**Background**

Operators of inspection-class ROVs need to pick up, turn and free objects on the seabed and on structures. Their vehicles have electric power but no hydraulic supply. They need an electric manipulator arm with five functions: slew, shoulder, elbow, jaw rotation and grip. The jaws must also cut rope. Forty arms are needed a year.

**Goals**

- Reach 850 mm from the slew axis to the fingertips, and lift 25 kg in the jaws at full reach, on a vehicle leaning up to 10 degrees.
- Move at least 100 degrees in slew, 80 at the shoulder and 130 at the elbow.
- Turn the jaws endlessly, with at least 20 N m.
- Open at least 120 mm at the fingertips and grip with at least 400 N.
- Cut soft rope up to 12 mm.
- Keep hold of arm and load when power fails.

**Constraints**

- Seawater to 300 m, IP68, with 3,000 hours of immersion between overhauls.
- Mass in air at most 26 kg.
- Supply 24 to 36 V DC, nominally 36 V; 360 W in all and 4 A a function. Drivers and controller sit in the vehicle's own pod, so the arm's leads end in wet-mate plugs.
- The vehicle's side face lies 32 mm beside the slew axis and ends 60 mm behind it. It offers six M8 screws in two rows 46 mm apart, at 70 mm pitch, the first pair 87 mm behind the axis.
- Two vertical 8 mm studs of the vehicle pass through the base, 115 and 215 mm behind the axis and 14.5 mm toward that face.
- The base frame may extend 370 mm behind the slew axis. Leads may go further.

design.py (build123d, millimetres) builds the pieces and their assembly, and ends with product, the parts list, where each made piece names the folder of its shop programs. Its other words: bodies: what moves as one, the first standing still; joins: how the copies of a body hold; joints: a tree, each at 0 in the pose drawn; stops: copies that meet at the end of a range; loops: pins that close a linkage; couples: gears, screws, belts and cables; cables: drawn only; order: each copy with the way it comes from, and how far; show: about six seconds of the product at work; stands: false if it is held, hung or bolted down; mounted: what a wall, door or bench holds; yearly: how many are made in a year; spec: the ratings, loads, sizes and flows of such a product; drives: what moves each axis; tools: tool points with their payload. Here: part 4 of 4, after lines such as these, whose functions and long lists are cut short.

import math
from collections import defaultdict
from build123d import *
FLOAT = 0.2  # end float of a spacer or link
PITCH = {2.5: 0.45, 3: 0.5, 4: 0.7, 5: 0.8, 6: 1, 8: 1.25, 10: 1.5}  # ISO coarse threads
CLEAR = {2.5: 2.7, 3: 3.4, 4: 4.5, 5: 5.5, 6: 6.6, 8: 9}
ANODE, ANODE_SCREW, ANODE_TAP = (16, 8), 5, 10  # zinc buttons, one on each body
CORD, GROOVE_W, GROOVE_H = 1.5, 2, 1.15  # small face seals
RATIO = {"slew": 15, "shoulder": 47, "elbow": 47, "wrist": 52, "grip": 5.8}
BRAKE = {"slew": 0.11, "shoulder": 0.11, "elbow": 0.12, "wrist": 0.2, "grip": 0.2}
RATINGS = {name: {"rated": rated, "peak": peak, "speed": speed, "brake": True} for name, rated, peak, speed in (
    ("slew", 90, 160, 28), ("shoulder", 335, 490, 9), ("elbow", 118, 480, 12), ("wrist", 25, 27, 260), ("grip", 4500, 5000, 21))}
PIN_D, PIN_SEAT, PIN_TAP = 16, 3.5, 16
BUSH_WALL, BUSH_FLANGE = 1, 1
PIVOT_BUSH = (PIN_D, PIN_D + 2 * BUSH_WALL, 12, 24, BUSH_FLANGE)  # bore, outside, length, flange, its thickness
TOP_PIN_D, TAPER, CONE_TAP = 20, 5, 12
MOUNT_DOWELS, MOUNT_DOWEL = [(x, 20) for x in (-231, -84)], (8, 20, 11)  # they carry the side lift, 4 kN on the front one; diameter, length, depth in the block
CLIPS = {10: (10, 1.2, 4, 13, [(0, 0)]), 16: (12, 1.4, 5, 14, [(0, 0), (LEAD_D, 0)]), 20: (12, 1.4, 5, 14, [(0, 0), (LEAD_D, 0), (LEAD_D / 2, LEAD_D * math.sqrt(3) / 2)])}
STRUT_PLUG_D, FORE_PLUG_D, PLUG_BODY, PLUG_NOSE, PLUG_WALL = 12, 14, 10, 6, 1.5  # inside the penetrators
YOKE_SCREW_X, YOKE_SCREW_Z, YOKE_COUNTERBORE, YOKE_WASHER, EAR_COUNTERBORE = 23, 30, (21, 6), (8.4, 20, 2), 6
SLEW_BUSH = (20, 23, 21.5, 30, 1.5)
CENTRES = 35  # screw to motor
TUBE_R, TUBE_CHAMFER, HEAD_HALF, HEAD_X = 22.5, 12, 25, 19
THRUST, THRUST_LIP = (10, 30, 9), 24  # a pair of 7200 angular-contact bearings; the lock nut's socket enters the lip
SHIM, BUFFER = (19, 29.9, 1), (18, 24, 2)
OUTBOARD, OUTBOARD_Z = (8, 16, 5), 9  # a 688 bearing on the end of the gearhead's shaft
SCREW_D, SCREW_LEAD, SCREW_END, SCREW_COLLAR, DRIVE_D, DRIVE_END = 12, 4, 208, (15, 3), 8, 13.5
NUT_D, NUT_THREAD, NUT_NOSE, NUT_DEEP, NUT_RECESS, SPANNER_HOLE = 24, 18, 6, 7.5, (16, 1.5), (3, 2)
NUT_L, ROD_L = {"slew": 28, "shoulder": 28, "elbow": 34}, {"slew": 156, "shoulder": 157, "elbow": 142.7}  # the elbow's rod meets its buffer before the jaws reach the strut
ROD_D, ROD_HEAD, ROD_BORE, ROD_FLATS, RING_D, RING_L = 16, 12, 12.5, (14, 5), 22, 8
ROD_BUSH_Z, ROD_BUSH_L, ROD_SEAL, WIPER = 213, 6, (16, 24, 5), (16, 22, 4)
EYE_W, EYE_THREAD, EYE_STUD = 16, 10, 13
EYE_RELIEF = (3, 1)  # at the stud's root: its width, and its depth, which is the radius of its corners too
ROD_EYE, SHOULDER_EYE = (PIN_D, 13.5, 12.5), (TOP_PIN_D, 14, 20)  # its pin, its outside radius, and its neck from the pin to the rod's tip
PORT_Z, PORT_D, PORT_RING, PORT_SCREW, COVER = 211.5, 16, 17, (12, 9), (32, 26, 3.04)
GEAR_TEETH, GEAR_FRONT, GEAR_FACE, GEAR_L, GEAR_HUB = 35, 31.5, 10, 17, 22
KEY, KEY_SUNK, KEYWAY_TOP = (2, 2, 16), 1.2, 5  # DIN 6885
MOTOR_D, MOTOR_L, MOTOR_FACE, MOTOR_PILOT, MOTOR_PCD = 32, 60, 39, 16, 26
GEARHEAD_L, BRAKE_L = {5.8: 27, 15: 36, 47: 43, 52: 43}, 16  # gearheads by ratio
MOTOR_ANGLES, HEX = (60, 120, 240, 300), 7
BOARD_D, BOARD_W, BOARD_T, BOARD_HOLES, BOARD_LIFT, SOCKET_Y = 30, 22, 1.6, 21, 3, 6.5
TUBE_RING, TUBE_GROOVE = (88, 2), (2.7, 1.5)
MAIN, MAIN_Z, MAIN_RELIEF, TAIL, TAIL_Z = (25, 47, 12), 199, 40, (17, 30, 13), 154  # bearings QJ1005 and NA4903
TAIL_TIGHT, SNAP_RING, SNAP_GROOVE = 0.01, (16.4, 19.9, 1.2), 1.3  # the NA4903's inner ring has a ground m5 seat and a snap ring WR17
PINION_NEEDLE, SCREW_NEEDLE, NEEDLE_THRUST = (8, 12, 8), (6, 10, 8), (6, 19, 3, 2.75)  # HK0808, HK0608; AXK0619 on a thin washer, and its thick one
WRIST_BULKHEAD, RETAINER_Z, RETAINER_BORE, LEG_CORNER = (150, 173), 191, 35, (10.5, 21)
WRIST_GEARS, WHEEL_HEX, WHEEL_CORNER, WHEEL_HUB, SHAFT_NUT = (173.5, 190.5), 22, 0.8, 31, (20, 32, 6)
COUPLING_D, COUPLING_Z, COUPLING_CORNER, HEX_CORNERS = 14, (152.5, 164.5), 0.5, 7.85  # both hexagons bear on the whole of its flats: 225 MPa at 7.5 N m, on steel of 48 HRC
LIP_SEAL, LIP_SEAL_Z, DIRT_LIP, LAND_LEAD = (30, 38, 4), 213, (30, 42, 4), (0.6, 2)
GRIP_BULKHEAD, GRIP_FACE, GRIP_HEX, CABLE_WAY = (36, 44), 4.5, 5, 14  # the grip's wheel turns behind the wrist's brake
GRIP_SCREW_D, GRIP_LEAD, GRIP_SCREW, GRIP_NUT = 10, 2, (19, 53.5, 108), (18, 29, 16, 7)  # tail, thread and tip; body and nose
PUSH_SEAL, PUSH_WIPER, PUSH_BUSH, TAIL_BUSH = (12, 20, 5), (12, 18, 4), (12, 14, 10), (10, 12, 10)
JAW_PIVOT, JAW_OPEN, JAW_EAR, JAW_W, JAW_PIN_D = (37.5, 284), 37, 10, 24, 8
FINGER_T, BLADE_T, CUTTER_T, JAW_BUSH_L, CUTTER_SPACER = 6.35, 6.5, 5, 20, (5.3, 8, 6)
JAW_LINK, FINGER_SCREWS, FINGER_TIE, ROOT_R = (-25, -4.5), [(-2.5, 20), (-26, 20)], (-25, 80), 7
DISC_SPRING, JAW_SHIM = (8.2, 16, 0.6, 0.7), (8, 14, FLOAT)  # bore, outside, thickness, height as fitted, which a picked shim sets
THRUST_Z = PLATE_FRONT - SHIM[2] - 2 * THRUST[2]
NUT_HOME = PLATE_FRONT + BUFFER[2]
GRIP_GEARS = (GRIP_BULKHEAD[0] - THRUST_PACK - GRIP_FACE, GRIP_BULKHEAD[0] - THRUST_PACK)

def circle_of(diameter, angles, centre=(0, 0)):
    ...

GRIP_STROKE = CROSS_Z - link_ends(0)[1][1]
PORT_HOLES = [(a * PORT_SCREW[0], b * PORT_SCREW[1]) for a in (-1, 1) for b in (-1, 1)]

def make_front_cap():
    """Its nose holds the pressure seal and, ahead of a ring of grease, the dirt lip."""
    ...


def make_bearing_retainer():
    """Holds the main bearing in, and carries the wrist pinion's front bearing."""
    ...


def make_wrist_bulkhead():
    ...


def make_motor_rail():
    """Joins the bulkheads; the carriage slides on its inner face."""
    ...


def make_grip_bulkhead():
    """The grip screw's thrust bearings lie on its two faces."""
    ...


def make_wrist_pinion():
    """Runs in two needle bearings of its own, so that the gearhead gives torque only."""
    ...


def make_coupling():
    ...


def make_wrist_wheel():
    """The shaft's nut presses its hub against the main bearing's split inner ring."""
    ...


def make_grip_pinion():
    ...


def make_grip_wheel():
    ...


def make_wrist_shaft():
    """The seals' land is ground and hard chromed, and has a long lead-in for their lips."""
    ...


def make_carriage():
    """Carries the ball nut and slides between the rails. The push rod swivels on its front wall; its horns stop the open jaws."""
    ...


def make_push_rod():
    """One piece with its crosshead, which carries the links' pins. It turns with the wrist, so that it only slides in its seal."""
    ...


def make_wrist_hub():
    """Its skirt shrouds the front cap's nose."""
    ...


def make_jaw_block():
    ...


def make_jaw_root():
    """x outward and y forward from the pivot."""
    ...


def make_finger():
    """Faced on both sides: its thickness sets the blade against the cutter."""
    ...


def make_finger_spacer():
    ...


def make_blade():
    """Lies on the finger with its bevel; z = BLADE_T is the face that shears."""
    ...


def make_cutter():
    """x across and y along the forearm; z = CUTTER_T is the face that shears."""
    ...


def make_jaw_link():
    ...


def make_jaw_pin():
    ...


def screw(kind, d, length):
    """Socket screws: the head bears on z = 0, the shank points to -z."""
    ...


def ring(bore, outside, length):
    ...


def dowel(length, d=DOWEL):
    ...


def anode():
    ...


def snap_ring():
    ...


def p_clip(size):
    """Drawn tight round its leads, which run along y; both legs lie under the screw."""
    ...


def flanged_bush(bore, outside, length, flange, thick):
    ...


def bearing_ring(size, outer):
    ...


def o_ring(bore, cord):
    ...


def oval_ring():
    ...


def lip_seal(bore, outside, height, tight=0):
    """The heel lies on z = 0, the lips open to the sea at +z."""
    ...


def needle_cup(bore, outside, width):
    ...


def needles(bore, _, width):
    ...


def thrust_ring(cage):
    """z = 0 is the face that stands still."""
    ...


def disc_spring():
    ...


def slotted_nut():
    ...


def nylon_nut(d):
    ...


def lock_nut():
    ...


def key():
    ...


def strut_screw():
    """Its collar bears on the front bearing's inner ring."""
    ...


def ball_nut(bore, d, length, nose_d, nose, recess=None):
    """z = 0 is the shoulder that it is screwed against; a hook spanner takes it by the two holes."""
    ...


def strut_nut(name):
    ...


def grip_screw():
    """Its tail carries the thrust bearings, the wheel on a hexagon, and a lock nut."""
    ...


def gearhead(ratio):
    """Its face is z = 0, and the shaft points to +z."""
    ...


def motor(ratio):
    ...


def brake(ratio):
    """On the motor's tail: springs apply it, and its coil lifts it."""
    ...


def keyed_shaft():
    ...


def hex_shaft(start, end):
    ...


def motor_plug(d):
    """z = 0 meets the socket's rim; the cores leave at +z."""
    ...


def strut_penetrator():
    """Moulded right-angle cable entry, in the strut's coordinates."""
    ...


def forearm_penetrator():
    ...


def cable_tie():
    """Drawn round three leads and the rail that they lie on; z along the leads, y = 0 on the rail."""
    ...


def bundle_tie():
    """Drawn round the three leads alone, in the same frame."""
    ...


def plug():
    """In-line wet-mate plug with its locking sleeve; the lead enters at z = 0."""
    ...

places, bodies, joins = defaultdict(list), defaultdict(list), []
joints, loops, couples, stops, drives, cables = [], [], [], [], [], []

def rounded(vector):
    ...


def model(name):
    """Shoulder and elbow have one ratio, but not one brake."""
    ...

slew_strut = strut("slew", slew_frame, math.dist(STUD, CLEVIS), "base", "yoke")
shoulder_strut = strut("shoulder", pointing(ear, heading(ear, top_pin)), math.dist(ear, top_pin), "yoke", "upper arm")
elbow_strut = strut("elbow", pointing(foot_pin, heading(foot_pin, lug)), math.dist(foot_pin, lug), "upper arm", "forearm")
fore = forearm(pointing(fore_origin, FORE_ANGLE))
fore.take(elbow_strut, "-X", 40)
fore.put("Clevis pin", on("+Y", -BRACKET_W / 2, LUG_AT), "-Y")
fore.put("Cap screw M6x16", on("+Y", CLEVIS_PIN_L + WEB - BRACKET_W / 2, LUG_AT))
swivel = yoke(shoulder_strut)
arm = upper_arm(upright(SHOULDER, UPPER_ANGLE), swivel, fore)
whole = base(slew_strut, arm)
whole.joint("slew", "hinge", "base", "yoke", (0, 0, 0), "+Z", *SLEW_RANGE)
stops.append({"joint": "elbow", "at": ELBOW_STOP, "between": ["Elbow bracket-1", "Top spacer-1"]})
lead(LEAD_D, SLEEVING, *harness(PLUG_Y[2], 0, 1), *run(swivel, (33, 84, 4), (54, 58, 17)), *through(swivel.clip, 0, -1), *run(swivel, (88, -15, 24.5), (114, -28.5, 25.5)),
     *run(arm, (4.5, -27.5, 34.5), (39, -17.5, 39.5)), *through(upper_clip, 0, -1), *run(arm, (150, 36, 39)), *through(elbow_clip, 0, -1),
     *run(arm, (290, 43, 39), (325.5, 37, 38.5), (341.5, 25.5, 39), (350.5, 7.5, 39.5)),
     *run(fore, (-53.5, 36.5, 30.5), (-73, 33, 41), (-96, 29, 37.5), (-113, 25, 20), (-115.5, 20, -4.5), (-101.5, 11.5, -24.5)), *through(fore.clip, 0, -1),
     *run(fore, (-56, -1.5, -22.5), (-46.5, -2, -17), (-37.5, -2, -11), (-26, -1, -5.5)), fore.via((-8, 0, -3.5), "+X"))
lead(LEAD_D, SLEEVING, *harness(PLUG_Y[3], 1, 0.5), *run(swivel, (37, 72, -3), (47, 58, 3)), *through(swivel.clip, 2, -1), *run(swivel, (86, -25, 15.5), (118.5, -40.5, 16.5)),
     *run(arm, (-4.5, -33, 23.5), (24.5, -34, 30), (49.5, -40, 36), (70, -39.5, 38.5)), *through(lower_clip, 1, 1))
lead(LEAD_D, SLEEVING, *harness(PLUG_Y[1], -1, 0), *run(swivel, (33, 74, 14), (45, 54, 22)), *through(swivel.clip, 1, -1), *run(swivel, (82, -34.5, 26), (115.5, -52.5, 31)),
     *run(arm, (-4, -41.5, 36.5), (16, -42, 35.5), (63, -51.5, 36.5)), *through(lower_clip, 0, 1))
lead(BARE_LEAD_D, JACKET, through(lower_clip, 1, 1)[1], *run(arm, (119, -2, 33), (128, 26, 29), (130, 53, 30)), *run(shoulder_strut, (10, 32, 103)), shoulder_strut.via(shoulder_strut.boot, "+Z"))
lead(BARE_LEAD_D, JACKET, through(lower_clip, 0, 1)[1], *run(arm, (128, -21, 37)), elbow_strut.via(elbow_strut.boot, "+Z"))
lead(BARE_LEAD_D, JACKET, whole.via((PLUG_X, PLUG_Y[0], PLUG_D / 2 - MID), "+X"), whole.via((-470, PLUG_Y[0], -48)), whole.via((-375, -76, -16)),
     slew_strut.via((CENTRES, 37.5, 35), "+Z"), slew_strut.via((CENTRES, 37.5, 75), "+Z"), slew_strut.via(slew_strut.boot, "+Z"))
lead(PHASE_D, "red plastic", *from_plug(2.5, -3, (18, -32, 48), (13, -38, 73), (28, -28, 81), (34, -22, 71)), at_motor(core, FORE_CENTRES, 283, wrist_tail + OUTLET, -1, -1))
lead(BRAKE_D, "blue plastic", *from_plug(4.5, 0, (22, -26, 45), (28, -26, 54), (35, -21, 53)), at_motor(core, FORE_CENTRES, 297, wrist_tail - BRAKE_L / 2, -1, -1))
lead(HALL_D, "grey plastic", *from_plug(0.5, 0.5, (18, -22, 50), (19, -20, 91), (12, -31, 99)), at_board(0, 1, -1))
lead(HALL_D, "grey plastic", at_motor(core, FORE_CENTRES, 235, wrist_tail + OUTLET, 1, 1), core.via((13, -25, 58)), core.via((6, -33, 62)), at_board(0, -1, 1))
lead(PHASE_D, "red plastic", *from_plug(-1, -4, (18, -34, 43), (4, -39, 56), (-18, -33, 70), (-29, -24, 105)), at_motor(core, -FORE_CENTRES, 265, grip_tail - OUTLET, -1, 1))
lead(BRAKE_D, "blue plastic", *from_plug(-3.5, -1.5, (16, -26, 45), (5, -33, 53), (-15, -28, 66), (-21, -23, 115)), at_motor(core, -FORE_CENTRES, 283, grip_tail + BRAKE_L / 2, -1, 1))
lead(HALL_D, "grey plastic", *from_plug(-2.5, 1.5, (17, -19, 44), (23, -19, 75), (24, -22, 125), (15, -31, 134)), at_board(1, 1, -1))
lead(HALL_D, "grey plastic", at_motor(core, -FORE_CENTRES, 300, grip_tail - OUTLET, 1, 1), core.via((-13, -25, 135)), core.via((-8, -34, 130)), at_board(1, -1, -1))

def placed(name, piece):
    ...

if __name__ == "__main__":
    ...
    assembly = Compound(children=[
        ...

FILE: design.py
        *placed("Front cap", make_front_cap()),  # Front cap
        *placed("Bearing retainer", make_bearing_retainer()),  # Bearing retainer
        *placed("Wrist bulkhead", make_wrist_bulkhead()),  # Wrist bulkhead
        *placed("Motor rail", make_motor_rail()),  # Motor rail
        *placed("Grip bulkhead", make_grip_bulkhead()),  # Grip bulkhead
        *placed("Coupling", make_coupling()),  # Coupling
        *placed("Wrist pinion", make_wrist_pinion()),  # Wrist pinion
        *placed("Wrist wheel", make_wrist_wheel()),  # Wrist wheel
        *placed("Grip pinion", make_grip_pinion()),  # Grip pinion
        *placed("Grip wheel", make_grip_wheel()),  # Grip wheel
        *placed("Wrist shaft", make_wrist_shaft()),  # Wrist shaft
        *placed("Push rod", make_push_rod()),  # Push rod
        *placed("Carriage", make_carriage()),  # Carriage
        *placed("Wrist hub", make_wrist_hub()),  # Wrist hub
        *placed("Jaw block", make_jaw_block()),  # Jaw block
        *placed("Jaw root", make_jaw_root()),  # Jaw root
        *placed("Finger", make_finger()),  # Finger
        *placed("Finger spacer", make_finger_spacer()),  # Finger spacer
        *placed("Blade", make_blade()),  # Blade
        *placed("Cutter", make_cutter()),  # Cutter
        *placed("Jaw link", make_jaw_link()),  # Jaw link
        *placed("Jaw pin", make_jaw_pin()),  # Jaw pin
        *placed("Gearhead 5.8 to 1", gearhead(5.8)),  # Gearhead 5.8 to 1
        *placed("Motor for 5.8 to 1", motor(5.8)),  # Motor for 5.8 to 1

        *placed("Brake for 5.8 to 1", brake(5.8)),  # Brake for 5.8 to 1
        *placed("Gearhead 15 to 1", gearhead(15)),  # Gearhead 15 to 1
        *placed("Motor for 15 to 1", motor(15)),  # Motor for 15 to 1
        *placed("Brake for 15 to 1", brake(15)),  # Brake for 15 to 1
        *placed("Gearhead 47 to 1", gearhead(47)),  # Gearhead 47 to 1
        *placed("Motor for 47 to 1", motor(47)),  # Motor for 47 to 1
        *placed("Brake for 47 to 1", brake(47)),  # Brake for 47 to 1
        *placed("Gearhead 47 to 1 shoulder", gearhead(47)),  # Gearhead 47 to 1 shoulder
        *placed("Motor for 47 to 1 shoulder", motor(47)),  # Motor for 47 to 1 shoulder
        *placed("Brake for 47 to 1 shoulder", brake(47)),  # Brake for 47 to 1 shoulder
        *placed("Gearhead 52 to 1", gearhead(52)),  # Gearhead 52 to 1
        *placed("Motor for 52 to 1", motor(52)),  # Motor for 52 to 1
        *placed("Brake for 52 to 1", brake(52)),  # Brake for 52 to 1
        *placed("Keyed shaft 15 to 1", keyed_shaft()),  # Keyed shaft 15 to 1
        *placed("Keyed shaft 47 to 1", keyed_shaft()),  # Keyed shaft 47 to 1
        *placed("Keyed shaft 47 to 1 shoulder", keyed_shaft()),  # Keyed shaft 47 to 1 shoulder
        *placed("Wrist motor shaft", hex_shaft(COUPLING_Z[0] - WRIST_BULKHEAD[0], sum(COUPLING_Z) / 2 - WRIST_BULKHEAD[0] - 2 * FLOAT)),  # Wrist motor shaft
        *placed("Grip motor shaft", hex_shaft(*(GRIP_BULKHEAD[1] - z for z in GRIP_GEARS[::-1]))),  # Grip motor shaft
        *placed("Strut ball screw", strut_screw()),  # Strut ball screw
        *placed("Strut ball nut", strut_nut("slew")),  # Strut ball nut
        *placed("Elbow ball screw", strut_screw()),  # Elbow ball screw
        *placed("Elbow ball nut", strut_nut("elbow")),  # Elbow ball nut
        *placed("Grip ball screw", grip_screw()),  # Grip ball screw
        *placed("Grip ball nut", ball_nut(GRIP_SCREW_D, *GRIP_NUT)),  # Grip ball nut
        *placed("Bearing 7200 outer ring", bearing_ring(THRUST, True)),  # Bearing 7200 outer ring
        *placed("Bearing 7200 inner ring", bearing_ring(THRUST, False)),  # Bearing 7200 inner ring
        *placed("Bearing QJ1005 outer ring", bearing_ring(MAIN, True)),  # Bearing QJ1005 outer ring
        *placed("Bearing QJ1005 inner ring", bearing_ring(MAIN, False)),  # Bearing QJ1005 inner ring
        *placed("Bearing 688 outer ring", bearing_ring(OUTBOARD, True)),  # Bearing 688 outer ring
        *placed("Bearing 688 inner ring", bearing_ring(OUTBOARD, False)),  # Bearing 688 inner ring
        *placed("Bearing NA4903 outer ring", bearing_ring(TAIL, True)),  # Bearing NA4903 outer ring
        *placed("Bearing NA4903 inner ring", bearing_ring(TAIL, False)),  # Bearing NA4903 inner ring
        *placed("Bearing HK0808 cup", needle_cup(*PINION_NEEDLE)),  # Bearing HK0808 cup
        *placed("Bearing HK0808 needles", needles(*PINION_NEEDLE)),  # Bearing HK0808 needles
        *placed("Bearing HK0608 cup", needle_cup(*SCREW_NEEDLE)),  # Bearing HK0608 cup
        *placed("Bearing HK0608 needles", needles(*SCREW_NEEDLE)),  # Bearing HK0608 needles
        *placed("Bearing AXK0619 cage", thrust_ring(True)),  # Bearing AXK0619 cage
        *placed("Bearing AXK0619 washer", thrust_ring(False)),  # Bearing AXK0619 washer
        *placed("Pivot bush", flanged_bush(*PIVOT_BUSH)),  # Pivot bush
        *placed("Slew bush", flanged_bush(*SLEW_BUSH)),  # Slew bush
        *placed("Tail bush", ring(*TAIL_BUSH)),  # Tail bush
        *placed("Rod bush", ring(ROD_D, ROD_D + 2 * BUSH_WALL, ROD_BUSH_L)),  # Rod bush
        *placed("Eye bush", ring(PIN_D, PIN_D + 2 * BUSH_WALL, EYE_W - 1)),  # Eye bush
        *placed("Top pin bush", ring(TOP_PIN_D, TOP_PIN_D + 2 * BUSH_WALL, EYE_W - 1)),  # Top pin bush
        *placed("Hub bush", ring(*PUSH_BUSH)),  # Hub bush
        *placed("Jaw bush", ring(JAW_PIN_D, JAW_PIN_D + 2 * BUSH_WALL, JAW_BUSH_L)),  # Jaw bush
        *placed("Rod seal", lip_seal(*ROD_SEAL)),  # Rod seal
        *placed("Wiper", lip_seal(*WIPER, tight=0.15)),  # Wiper
        *placed("Wrist seal", lip_seal(*LIP_SEAL, tight=0.2)),  # Wrist seal
        *placed("Wrist wiper", lip_seal(*DIRT_LIP, tight=0.2)),  # Wrist wiper
        *placed("Push rod seal", lip_seal(*PUSH_SEAL)),  # Push rod seal
        *placed("Push rod wiper", lip_seal(*PUSH_WIPER, tight=0.15)),  # Push rod wiper
        *placed("Block seal", oval_ring()),  # Block seal
        *placed("Port seal", o_ring(PORT_RING, CORD)),  # Port seal
        *placed("Tube seal", o_ring(*TUBE_RING)),  # Tube seal
        *placed("Bonded seal", ring(4.5, 7, 1)),  # Bonded seal
        *placed("Buffer", ring(*BUFFER)),  # Buffer
        *placed("Bearing shim", ring(*SHIM)),  # Bearing shim
        *placed("Jaw shim", ring(*JAW_SHIM)),  # Jaw shim
        *placed("Disc spring", disc_spring()),  # Disc spring
        *placed("Snap ring", snap_ring()),  # Snap ring
        *placed("Anode", anode()),  # Anode
        *placed("Shaft nut", slotted_nut()),  # Shaft nut
        *placed("Nylon nut M5", nylon_nut(5)),  # Nylon nut M5
        *placed("Nylon nut M6", nylon_nut(6)),  # Nylon nut M6
        *placed("Lock nut", lock_nut()),  # Lock nut
        *placed("Key", key()),  # Key
        *placed("Strut penetrator", strut_penetrator()),  # Strut penetrator
        *placed("Forearm penetrator", forearm_penetrator()),  # Forearm penetrator
        *placed("Strut plug", motor_plug(STRUT_PLUG_D)),  # Strut plug
        *placed("Forearm plug", motor_plug(FORE_PLUG_D)),  # Forearm plug
        *placed("Cable tie", cable_tie()),  # Cable tie
        *placed("Bundle tie", bundle_tie()),  # Bundle tie
        *placed("P-clip 10", p_clip(10)),  # P-clip 10
        *placed("P-clip 16", p_clip(16)),  # P-clip 16
        *placed("P-clip 20", p_clip(20)),  # P-clip 20
        *placed("Plug", plug()),  # Plug
        *placed("Board spacer", ring(CLEAR[2.5], 5, BOARD_LIFT)),  # Board spacer
        *placed("Cutter spacer", ring(*CUTTER_SPACER)),  # Cutter spacer
        *placed("Yoke washer", ring(*YOKE_WASHER)),  # Yoke washer
        *placed("Washer M5", ring(5.3, 10, 1)),  # Washer M5
        *placed("Washer M8", ring(8.4, 16, 1.6)),  # Washer M8
        *placed("Dowel 4x10", dowel(10)),  # Dowel 4x10
        *placed("Dowel 4x12", dowel(12)),  # Dowel 4x12
        *placed("Dowel 4x30", dowel(30)),  # Dowel 4x30
        *placed("Dowel 8x20", dowel(MOUNT_DOWEL[1], MOUNT_DOWEL[0])),  # Dowel 8x20
        *placed("Cap screw M2.5x8", screw("ISO4762", 2.5, 8)),  # Cap screw M2.5x8
        *placed("Cap screw M3x10", screw("ISO4762", 3, 10)),  # Cap screw M3x10
        *placed("Cap screw M3x25", screw("ISO4762", 3, 25)),  # Cap screw M3x25
        *placed("Cap screw M4x8", screw("ISO4762", 4, 8)),  # Cap screw M4x8
        *placed("Cap screw M4x10", screw("ISO4762", 4, 10)),  # Cap screw M4x10
        *placed("Cap screw M4x12", screw("ISO4762", 4, 12)),  # Cap screw M4x12
        *placed("Cap screw M4x16", screw("ISO4762", 4, 16)),  # Cap screw M4x16
        *placed("Cap screw M4x40", screw("ISO4762", 4, 40)),  # Cap screw M4x40
        *placed("Cap screw M4x60", screw("ISO4762", 4, 60)),  # Cap screw M4x60
        *placed("Cap screw M5x8", screw("ISO4762", 5, 8)),  # Cap screw M5x8
        *placed("Cap screw M5x10", screw("ISO4762", 5, 10)),  # Cap screw M5x10
        *placed("Cap screw M5x16", screw("ISO4762", 5, 16)),  # Cap screw M5x16
        *placed("Cap screw M5x25", screw("ISO4762", 5, 25)),  # Cap screw M5x25
        *placed("Cap screw M5x60", screw("ISO4762", 5, 60)),  # Cap screw M5x60
        *placed("Cap screw M6x12", screw("ISO4762", 6, 12)),  # Cap screw M6x12
        *placed("Cap screw M6x16", screw("ISO4762", 6, 16)),  # Cap screw M6x16
        *placed("Cap screw M6x20", screw("ISO4762", 6, 20)),  # Cap screw M6x20
        *placed("Cap screw M8x16", screw("ISO4762", 8, 16)),  # Cap screw M8x16
        *placed("Cap screw M8x20", screw("ISO4762", 8, 20)),  # Cap screw M8x20
        *placed("Cap screw M8x25", screw("ISO4762", 8, 25)),  # Cap screw M8x25
        *placed("Countersunk screw M3x10", screw("ISO10642", 3, 10)),  # Countersunk screw M3x10
        *placed("Countersunk screw M3x12", screw("ISO10642", 3, 12)),  # Countersunk screw M3x12
        *placed("Countersunk screw M4x20", screw("ISO10642", 4, 20)),  # Countersunk screw M4x20
        *placed("Countersunk screw M4x35", screw("ISO10642", 4, 35)),  # Countersunk screw M4x35
        *placed("Countersunk screw M5x16", screw("ISO10642", 5, 16)),  # Countersunk screw M5x16
        *placed("Countersunk screw M6x20", screw("ISO10642", 6, 20)),  # Countersunk screw M6x20
        *placed("Countersunk screw M8x20", screw("ISO10642", 8, 20)),  # Countersunk screw M8x20
        *placed("Countersunk screw M8x30", screw("ISO10642", 8, 30)),  # Countersunk screw M8x30
        *placed("Set screw M3x5", screw("ISO4026", 3, 5)),  # Set screw M3x5
        *placed("Set screw M5x20", screw("ISO4026", 5, 20)),  # Set screw M5x20
    ])


# ================================================================ what the pieces are
def made(material, finish, *names):
    return {name: {"folder": name.lower().replace(" ", "_"), "material": material, "finish": finish} for name in names}


def bought(what, material, finish, grams, *threads, **more):
    return {"bought": what, "material": material, "finish": finish, "grams": grams, **({"threads": list(threads)} if threads else {}), **more}


def thread(male, d, start, end, pitch=None):
    return {"male": male, "d": d, "pitch": pitch or PITCH[d], "from": rounded(start), "to": rounded(end)}


def bush(bore, outside, length, flange=None, _=None):
    what = f"flanged plain bush {bore} x {outside} x {length}, flange {flange}" if flange else f"plain bush {bore} x {outside} x {length}"
    return bought(what + ", plastic for use under water, 90 MPa, friction 0.1", "fibre-filled pps with ptfe", "dark grey plastic", round((outside**2 - bore**2) * length / 770, 1))


def gearmotor_parts(name, shaft, grams):
    ratio = RATIO[name]
    what = (f"brushless planetary gear motor {MOTOR_D} mm with Hall sensors, 36 V, 4 A, 0.16 N m at 7700 rpm, {ratio}:1, needle-bearing planets, {YIELD[ratio]}% efficient, "
            f"output {BEARS[ratio]} N m, hardened shaft, leads at the side, spring-applied brake 24 V {BRAKE[name]} N m")
    rear = -GEARHEAD_L[ratio] - MOTOR_L - BRAKE_L
    case = bought(what, "steel and copper", "steel", 70, *[thread(False, 2.5, (0, y, rear), (0, y, rear + 5)) for y in (-BOARD_HOLES / 2, BOARD_HOLES / 2)])
    return {f"Gearhead {model(name)}": bought(what, "steel", "steel", round(5.2 * GEARHEAD_L[ratio]), *[thread(False, 3, (*p, 0), (*p, -7)) for p in circle_of(MOTOR_PCD, MOTOR_ANGLES)]),
            f"Motor for {model(name)}": bought(what, "steel and copper", "black paint", 270), f"Brake for {model(name)}": case, shaft: bought(what, "hardened alloy steel", "steel", grams)}


def strut_screw_parts(kind, name, ratings):
    what = f"ball screw with bearing collar and hexagon socket, and round nut {NUT_L[name] + NUT_NOSE} long with threaded nose, {SCREW_D} x {SCREW_LEAD}, {ratings}"
    return {f"{kind} ball screw": bought(what, "bearing steel", "bright steel", 150, thread(True, SCREW_D, (0, 0, NUT_HOME), (0, 0, SCREW_END), SCREW_LEAD), thread(True, THRUST[0], (0, 0, GEAR_FRONT), (0, 0, THRUST_Z + 1), 1)),
            f"{kind} ball nut": bought(what, "bearing steel", "grey steel", round(2.7 * NUT_L[name]), thread(False, SCREW_D, (0, 0, NUT_RECESS[1] - NUT_L[name]), (0, 0, NUT_NOSE), SCREW_LEAD),
                                       thread(True, NUT_THREAD, (0, 0, 0), (0, 0, NUT_NOSE), 1))}


def bearing_parts(name, what, **grams):
    return {f"Bearing {name} {part}" + " ring" * (part in ("outer", "inner")): bought(what, "bearing steel", "bright steel", g) for part, g in grams.items()}


ALUMINIUM = "aluminium 6061-T6"
STAINLESS = "stainless steel 316"  # pins and rods are cold-drawn bar (+C800, 500 MPa proof; eyes and push rod +C700), and screws are A4-80
GEAR_STEEL = "alloy steel 42CrMo4"  # bar, quenched and tempered as sold; all gears run in grease
YIELD, BEARS = {5.8: 96, 15: 93, 47: 90, 52: 90}, {5.8: 1.6, 15: 4.5, 47: 8, 52: 8}
STANDARD = {"Cap": "ISO4762", "Countersunk": "ISO10642", "Set": "ISO4026"}
GRIP_SCREW_UNIT = f"ball screw and round nut of six turns with threaded nose, {GRIP_SCREW_D} x {GRIP_LEAD}, 3.4 kN, 8.4 kN static, tail of 600 MPa proof"
pieces = {
    **made(ALUMINIUM, "#3b3548 anodised aluminium", "Top plate", "Bottom plate", "Near side plate", "Far side plate", "Slew cap"),
    **made(ALUMINIUM, "#2a1a19 anodised aluminium", "Strut housing"),
    **made(ALUMINIUM, "#141a2c anodised aluminium", "Near cheek", "Far cheek", "Slew block", "Gear cap", "Bearing plate"),
    **made(ALUMINIUM, "#1c1c24 anodised aluminium", "Mounting block", "Pillar", "Gland cover", "Port cover", "Elbow bracket", "Rear cap", "Forearm tube", "Front cap", "Wrist hub", "Jaw block", "Jaw root"),
    **made(ALUMINIUM, "aluminium", "Bearing retainer", "Wrist bulkhead", "Motor rail"),
    **made("aluminium 7075-T6", "aluminium", "Grip bulkhead"),  # it bends at up to 250 MPa when the blade cuts
    **made(STAINLESS, "stainless steel", "Cross pin", "Ear pin", "Clevis pin", "Pin spacer", "Slew pin", "Slew clevis", "Strut rod", "Shoulder rod", "Elbow rod", "Rod eye", "Wrist shaft", "Push rod",
           "Finger", "Finger spacer", "Jaw pin", "Top pin", "Foot pin", "Top spacer", "Foot spacer", "Shoulder eye"),
    **made("acetal (POM)", "black plastic", "Ear spacer", "Elbow spacer", "Elbow drum", "Slew sleeve", "Guide ring"),
    **made("phosphor bronze", "bronze", "Clevis washer", "Jaw link"),
    **made(GEAR_STEEL, "steel", "Transfer gear", "Grip pinion", "Grip wheel", "Coupling", "Carriage"),
    **made("case-hardening steel 16MnCr5", "steel", "Wrist pinion", "Wrist wheel"),
    **made("stainless steel 420", "stainless steel", "Blade", "Cutter"),
    **made("FR4", "green", "Hall board"),
    **gearmotor_parts("grip", "Grip motor shaft", 12), **gearmotor_parts("wrist", "Wrist motor shaft", 8),
    **gearmotor_parts("slew", "Keyed shaft 15 to 1", 16), **gearmotor_parts("shoulder", "Keyed shaft 47 to 1 shoulder", 16), **gearmotor_parts("elbow", "Keyed shaft 47 to 1", 16),
    **strut_screw_parts("Strut", "slew", "5.5 kN, 11 kN static"), **strut_screw_parts("Elbow", "elbow", "8.8 kN, 18.5 kN static"),
    "Grip ball screw": bought(GRIP_SCREW_UNIT, "bearing steel", "bright steel", 40, thread(True, GRIP_SCREW_D, (0, 0, GRIP_SCREW[1]), (0, 0, GRIP_SCREW[2]), GRIP_LEAD),
                              thread(True, GRIP_HEX, (0, 0, GRIP_SCREW[0]), (0, 0, GRIP_GEARS[0] + 0.5))),
    "Grip ball nut": bought(GRIP_SCREW_UNIT, "bearing steel", "grey steel", 45, thread(False, GRIP_SCREW_D, (0, 0, -GRIP_NUT[1]), (0, 0, GRIP_NUT[3]), GRIP_LEAD),
                            thread(True, GRIP_NUT[2], (0, 0, 0), (0, 0, GRIP_NUT[3]), 1)),
    **bearing_parts(7200, "angular contact ball bearing 7200, 10 x 30 x 9", outer=22, inner=9),
    **bearing_parts("QJ1005", "four-point contact ball bearing QJ1005, 25 x 47 x 12", outer=60, inner=28),
    **bearing_parts("NA4903", "needle roller bearing NA4903, 17 x 30 x 13, 14.6 kN static", outer=24, inner=13),
    **bearing_parts("HK0808", "drawn cup needle bearing HK0808, 8 x 12 x 8", cup=1.49, needles=1.22),
    **bearing_parts("HK0608", "drawn cup needle bearing HK0608, 6 x 10 x 8", cup=1.16, needles=0.95),
    **bearing_parts("AXK0619", "needle thrust bearing AXK0619 with a thin and a thick washer, 6 x 19 x 5.75, 15 kN static", cage=3, washer=5),
    **{f"Bearing 688 {part} ring": {"bought": "BEARING 688"} for part in ("outer", "inner")},
    "Pivot bush": bush(*PIVOT_BUSH), "Slew bush": bush(*SLEW_BUSH), "Tail bush": bush(*TAIL_BUSH), "Hub bush": bush(*PUSH_BUSH),
    "Rod bush": bush(ROD_D, ROD_D + 2 * BUSH_WALL, ROD_BUSH_L), "Eye bush": bush(PIN_D, PIN_D + 2 * BUSH_WALL, EYE_W - 1), "Jaw bush": bush(JAW_PIN_D, JAW_PIN_D + 2 * BUSH_WALL, JAW_BUSH_L),
    "Top pin bush": bush(TOP_PIN_D, TOP_PIN_D + 2 * BUSH_WALL, EYE_W - 1),
    **{name: bought("hydraulic rod seal {} x {} x {}, polyurethane u-cup, 400 bar".format(*size), "polyurethane 93 shore a", "blue", 1.2) for name, size in (("Rod seal", ROD_SEAL), ("Push rod seal", PUSH_SEAL))},
    **{name: bought("rod wiper {} x {} x {}, polyurethane in a stainless case".format(*size), "polyurethane 93 shore a", "black plastic", 1.5) for name, size in (("Wiper", WIPER), ("Push rod wiper", PUSH_WIPER))},
    "Wrist wiper": bought("rotary shaft seal {} x {} x {}, springless dirt lip, FKM".format(*DIRT_LIP), "rubber FKM", "black rubber", 5),
    "Wrist seal": bought("rotary shaft seal {} x {} x {}, short high-pressure lip, FKM, 50 bar".format(*LIP_SEAL), "rubber FKM", "black rubber", 4),
    "Block seal": bought(f"O-ring 64 x {CORD}, laid in an oval groove", "rubber NBR", "black rubber", 0.5),
    "Port seal": {"bought": f"ORING {PORT_RING}x{CORD}"}, "Tube seal": {"bought": "ORING {}x{}".format(*TUBE_RING)},
    "Bonded seal": bought("bonded seal M4, 4.5 x 7 x 1, nitrile, 400 bar", STAINLESS, "stainless steel", 0.2),
    "Buffer": bought("end-stop buffer washer {} x {} x {}, polyurethane".format(*BUFFER), "polyurethane 93 shore a", "yellow plastic", 0.5),
    "Bearing shim": bought("bearing shim ring {} x {} x {}, in steps of 0.025".format(*SHIM), "spring steel", "steel", 3.3),
    "Jaw shim": bought("shim ring DIN 988 {} x {} x {}, stainless, in steps of 0.05".format(*JAW_SHIM), STAINLESS, "stainless steel", 0.2),
    "Disc spring": bought("disc spring DIN 2093 B 16 x 8.2 x 0.6, stainless, free height 1.05, 410 N as fitted", "stainless spring steel 301", "stainless steel", 0.7, flexible=True),
    "Snap ring": bought("snap ring for needle bearings WR17, on a shaft of 17, groove {} x {}".format(SNAP_RING[0], SNAP_GROOVE), "spring steel", "blackened steel", 0.9, flexible=True),
    "Anode": bought("zinc button anode {} x {}, countersunk for M5".format(*ANODE), "zinc", "zinc", 9),
    **{f"P-clip {size}": bought(f"nylon P-clip {size} mm, {width} wide, M{d}, black", "pa6", "black plastic", round(0.09 * size, 1), flexible=True) for size, (width, _, d, _, _) in CLIPS.items()},
    "Shaft nut": bought("slotted lock nut KM4, M20 x 1, 32 x 6", "steel C45", "steel", 19, thread(False, SHAFT_NUT[0], (0, 0, 0), (0, 0, SHAFT_NUT[2]), 1)),
    **{f"Nylon nut M{d}": {"bought": f"ISO7040 M{d}"} for d in (5, 6)},
    "Lock nut": {"bought": "ISO4035 M10x1"},
    "Key": bought("parallel key DIN6885 A {} x {} x {}, steel C45".format(*KEY), "steel C45", "steel", 0.5),
    "Strut penetrator": bought("right-angle subsea cable penetrator, 10 cores, 4 A, moulded on its lead, keyed socket inside", "polyurethane on stainless steel", "#4c535c plastic", 75,
                               *[thread(False, 4, (CENTRES + x, HEAD_HALF, PORT_Z + z), (CENTRES + x, HEAD_HALF + 9, PORT_Z + z)) for x, z in PORT_HOLES]),
    "Forearm penetrator": bought("right-angle subsea cable penetrator, 18 cores, 4 A, moulded on its lead, keyed socket inside", "polyurethane on stainless steel", "#4c535c plastic", 90),
    **{f"{name} plug": bought(f"round keyed crimp plug, {ways} ways, 5 A a pin, {d} mm", "pa66", "black plastic", 3) for name, ways, d in (("Strut", 10, STRUT_PLUG_D), ("Forearm", 18, FORE_PLUG_D))},
    "Plug": bought("wet-mate in-line plug with locking sleeve, keyed, 5 A a pin", "neoprene and brass", "black plastic", 60),
    "Cable tie": bought("cable tie 4.8 x 200, nylon, 220 N", "pa66", "black nylon", 1.5, flexible=True),
    "Bundle tie": bought("cable tie 4.8 x 120, nylon, 220 N", "pa66", "black nylon", 0.9, flexible=True),
    "Board spacer": bought("round spacer M2.5 x 3, bore 2.7, outside 5, nylon", "pa66", "natural white nylon", 0.05),
    "Cutter spacer": bought("round spacer M5 x 6, bore 5.3, outside 8, stainless", STAINLESS, "stainless steel", 1.4),
    "Yoke washer": bought("washer M8, 8.4 x 20 x 2, stainless A4", STAINLESS, "stainless steel", 4.1),
    **{f"Washer M{d}": {"bought": f"ISO7089 M{d}", "material": STAINLESS, "finish": "stainless steel"} for d in (5, 8)},
    **{name: {"bought": "ISO2338 " + name.split()[1], "material": STAINLESS} for name in places if name.startswith("Dowel")},
    **{name: {"bought": f"{STANDARD[name.split()[0]]} {name.split()[2]}", "material": STAINLESS, "finish": "stainless steel"} for name in places if " screw M" in name},
}
for rod_, strut_ in (("Strut rod", "slew"), ("Shoulder rod", "shoulder"), ("Elbow rod", "elbow")):
    pieces[rod_]["threads"] = [thread(False, EYE_THREAD, (0, 0, ROD_L[strut_]), (0, 0, ROD_L[strut_] - EYE_STUD - 1))]
for eye_, (_, _, neck_) in (("Rod eye", ROD_EYE), ("Shoulder eye", SHOULDER_EYE)):
    pieces[eye_]["threads"] = [thread(True, EYE_THREAD, (0, 0, -neck_ - EYE_RELIEF[0]), (0, 0, -neck_ - EYE_STUD))]
SHUT = 0.05 - round(GRIP_STROKE, 2)
SHOW = [((-50, -35, 30, 90, 0), 1.6), ((-50, -35, 30, 90, SHUT), 0.7), ((-50, 8, 50, 90, SHUT), 1.1), ((20, 0, 20, 360, SHUT), 1.6), ((20, -15, 10, 360, 0), 0.7), ((0, 0, 0, 360, 0), 0.8)]
tool_point = fore.point(0, 0, JAW_PIVOT[1] + FINGER_TIE[1])

product = {
    "name": "Five-function electric ROV manipulator",
    "yearly": 40,
    "pieces": pieces,
    "bodies": {"base": bodies["base"], **bodies},
    # The plastic bushes part the bodies electrically, so base, yoke, upper arm, each strut, forearm, hub and each jaw has an anode of its own, good for some 4,000 hours in the sea.
    # The anodising is masked under the anodes, under the screws' heads and in the threads: the screws bond each body's pieces to its anode
    # "glue" is retaining compound, and an adhesive at the buffers. Every screw, lock nut, ball nut and rod eye takes thread locker, which is not listed
    # Bushes and cased seals are pressed by the oversize that they are sold with; the bushes are drawn as fitted
    "joins": joins,
    "joints": joints,
    "stops": stops,
    "loops": loops,
    "couples": couples,
    "drives": drives,
    "tools": [{"on": "Jaw block-1", "at": tool_point, "payload_kg": 25}],
    "cables": cables,
    "order": whole.steps,
    "show": [{"move": dict(zip(RATINGS, pose)), "seconds": seconds} for pose, seconds in SHOW],
    "stands": False,
    "mounted": ["Mounting block-1"],
    "spec": {"grams": 23000, "volts": 36, "watts": 360, "ip": 68},
}
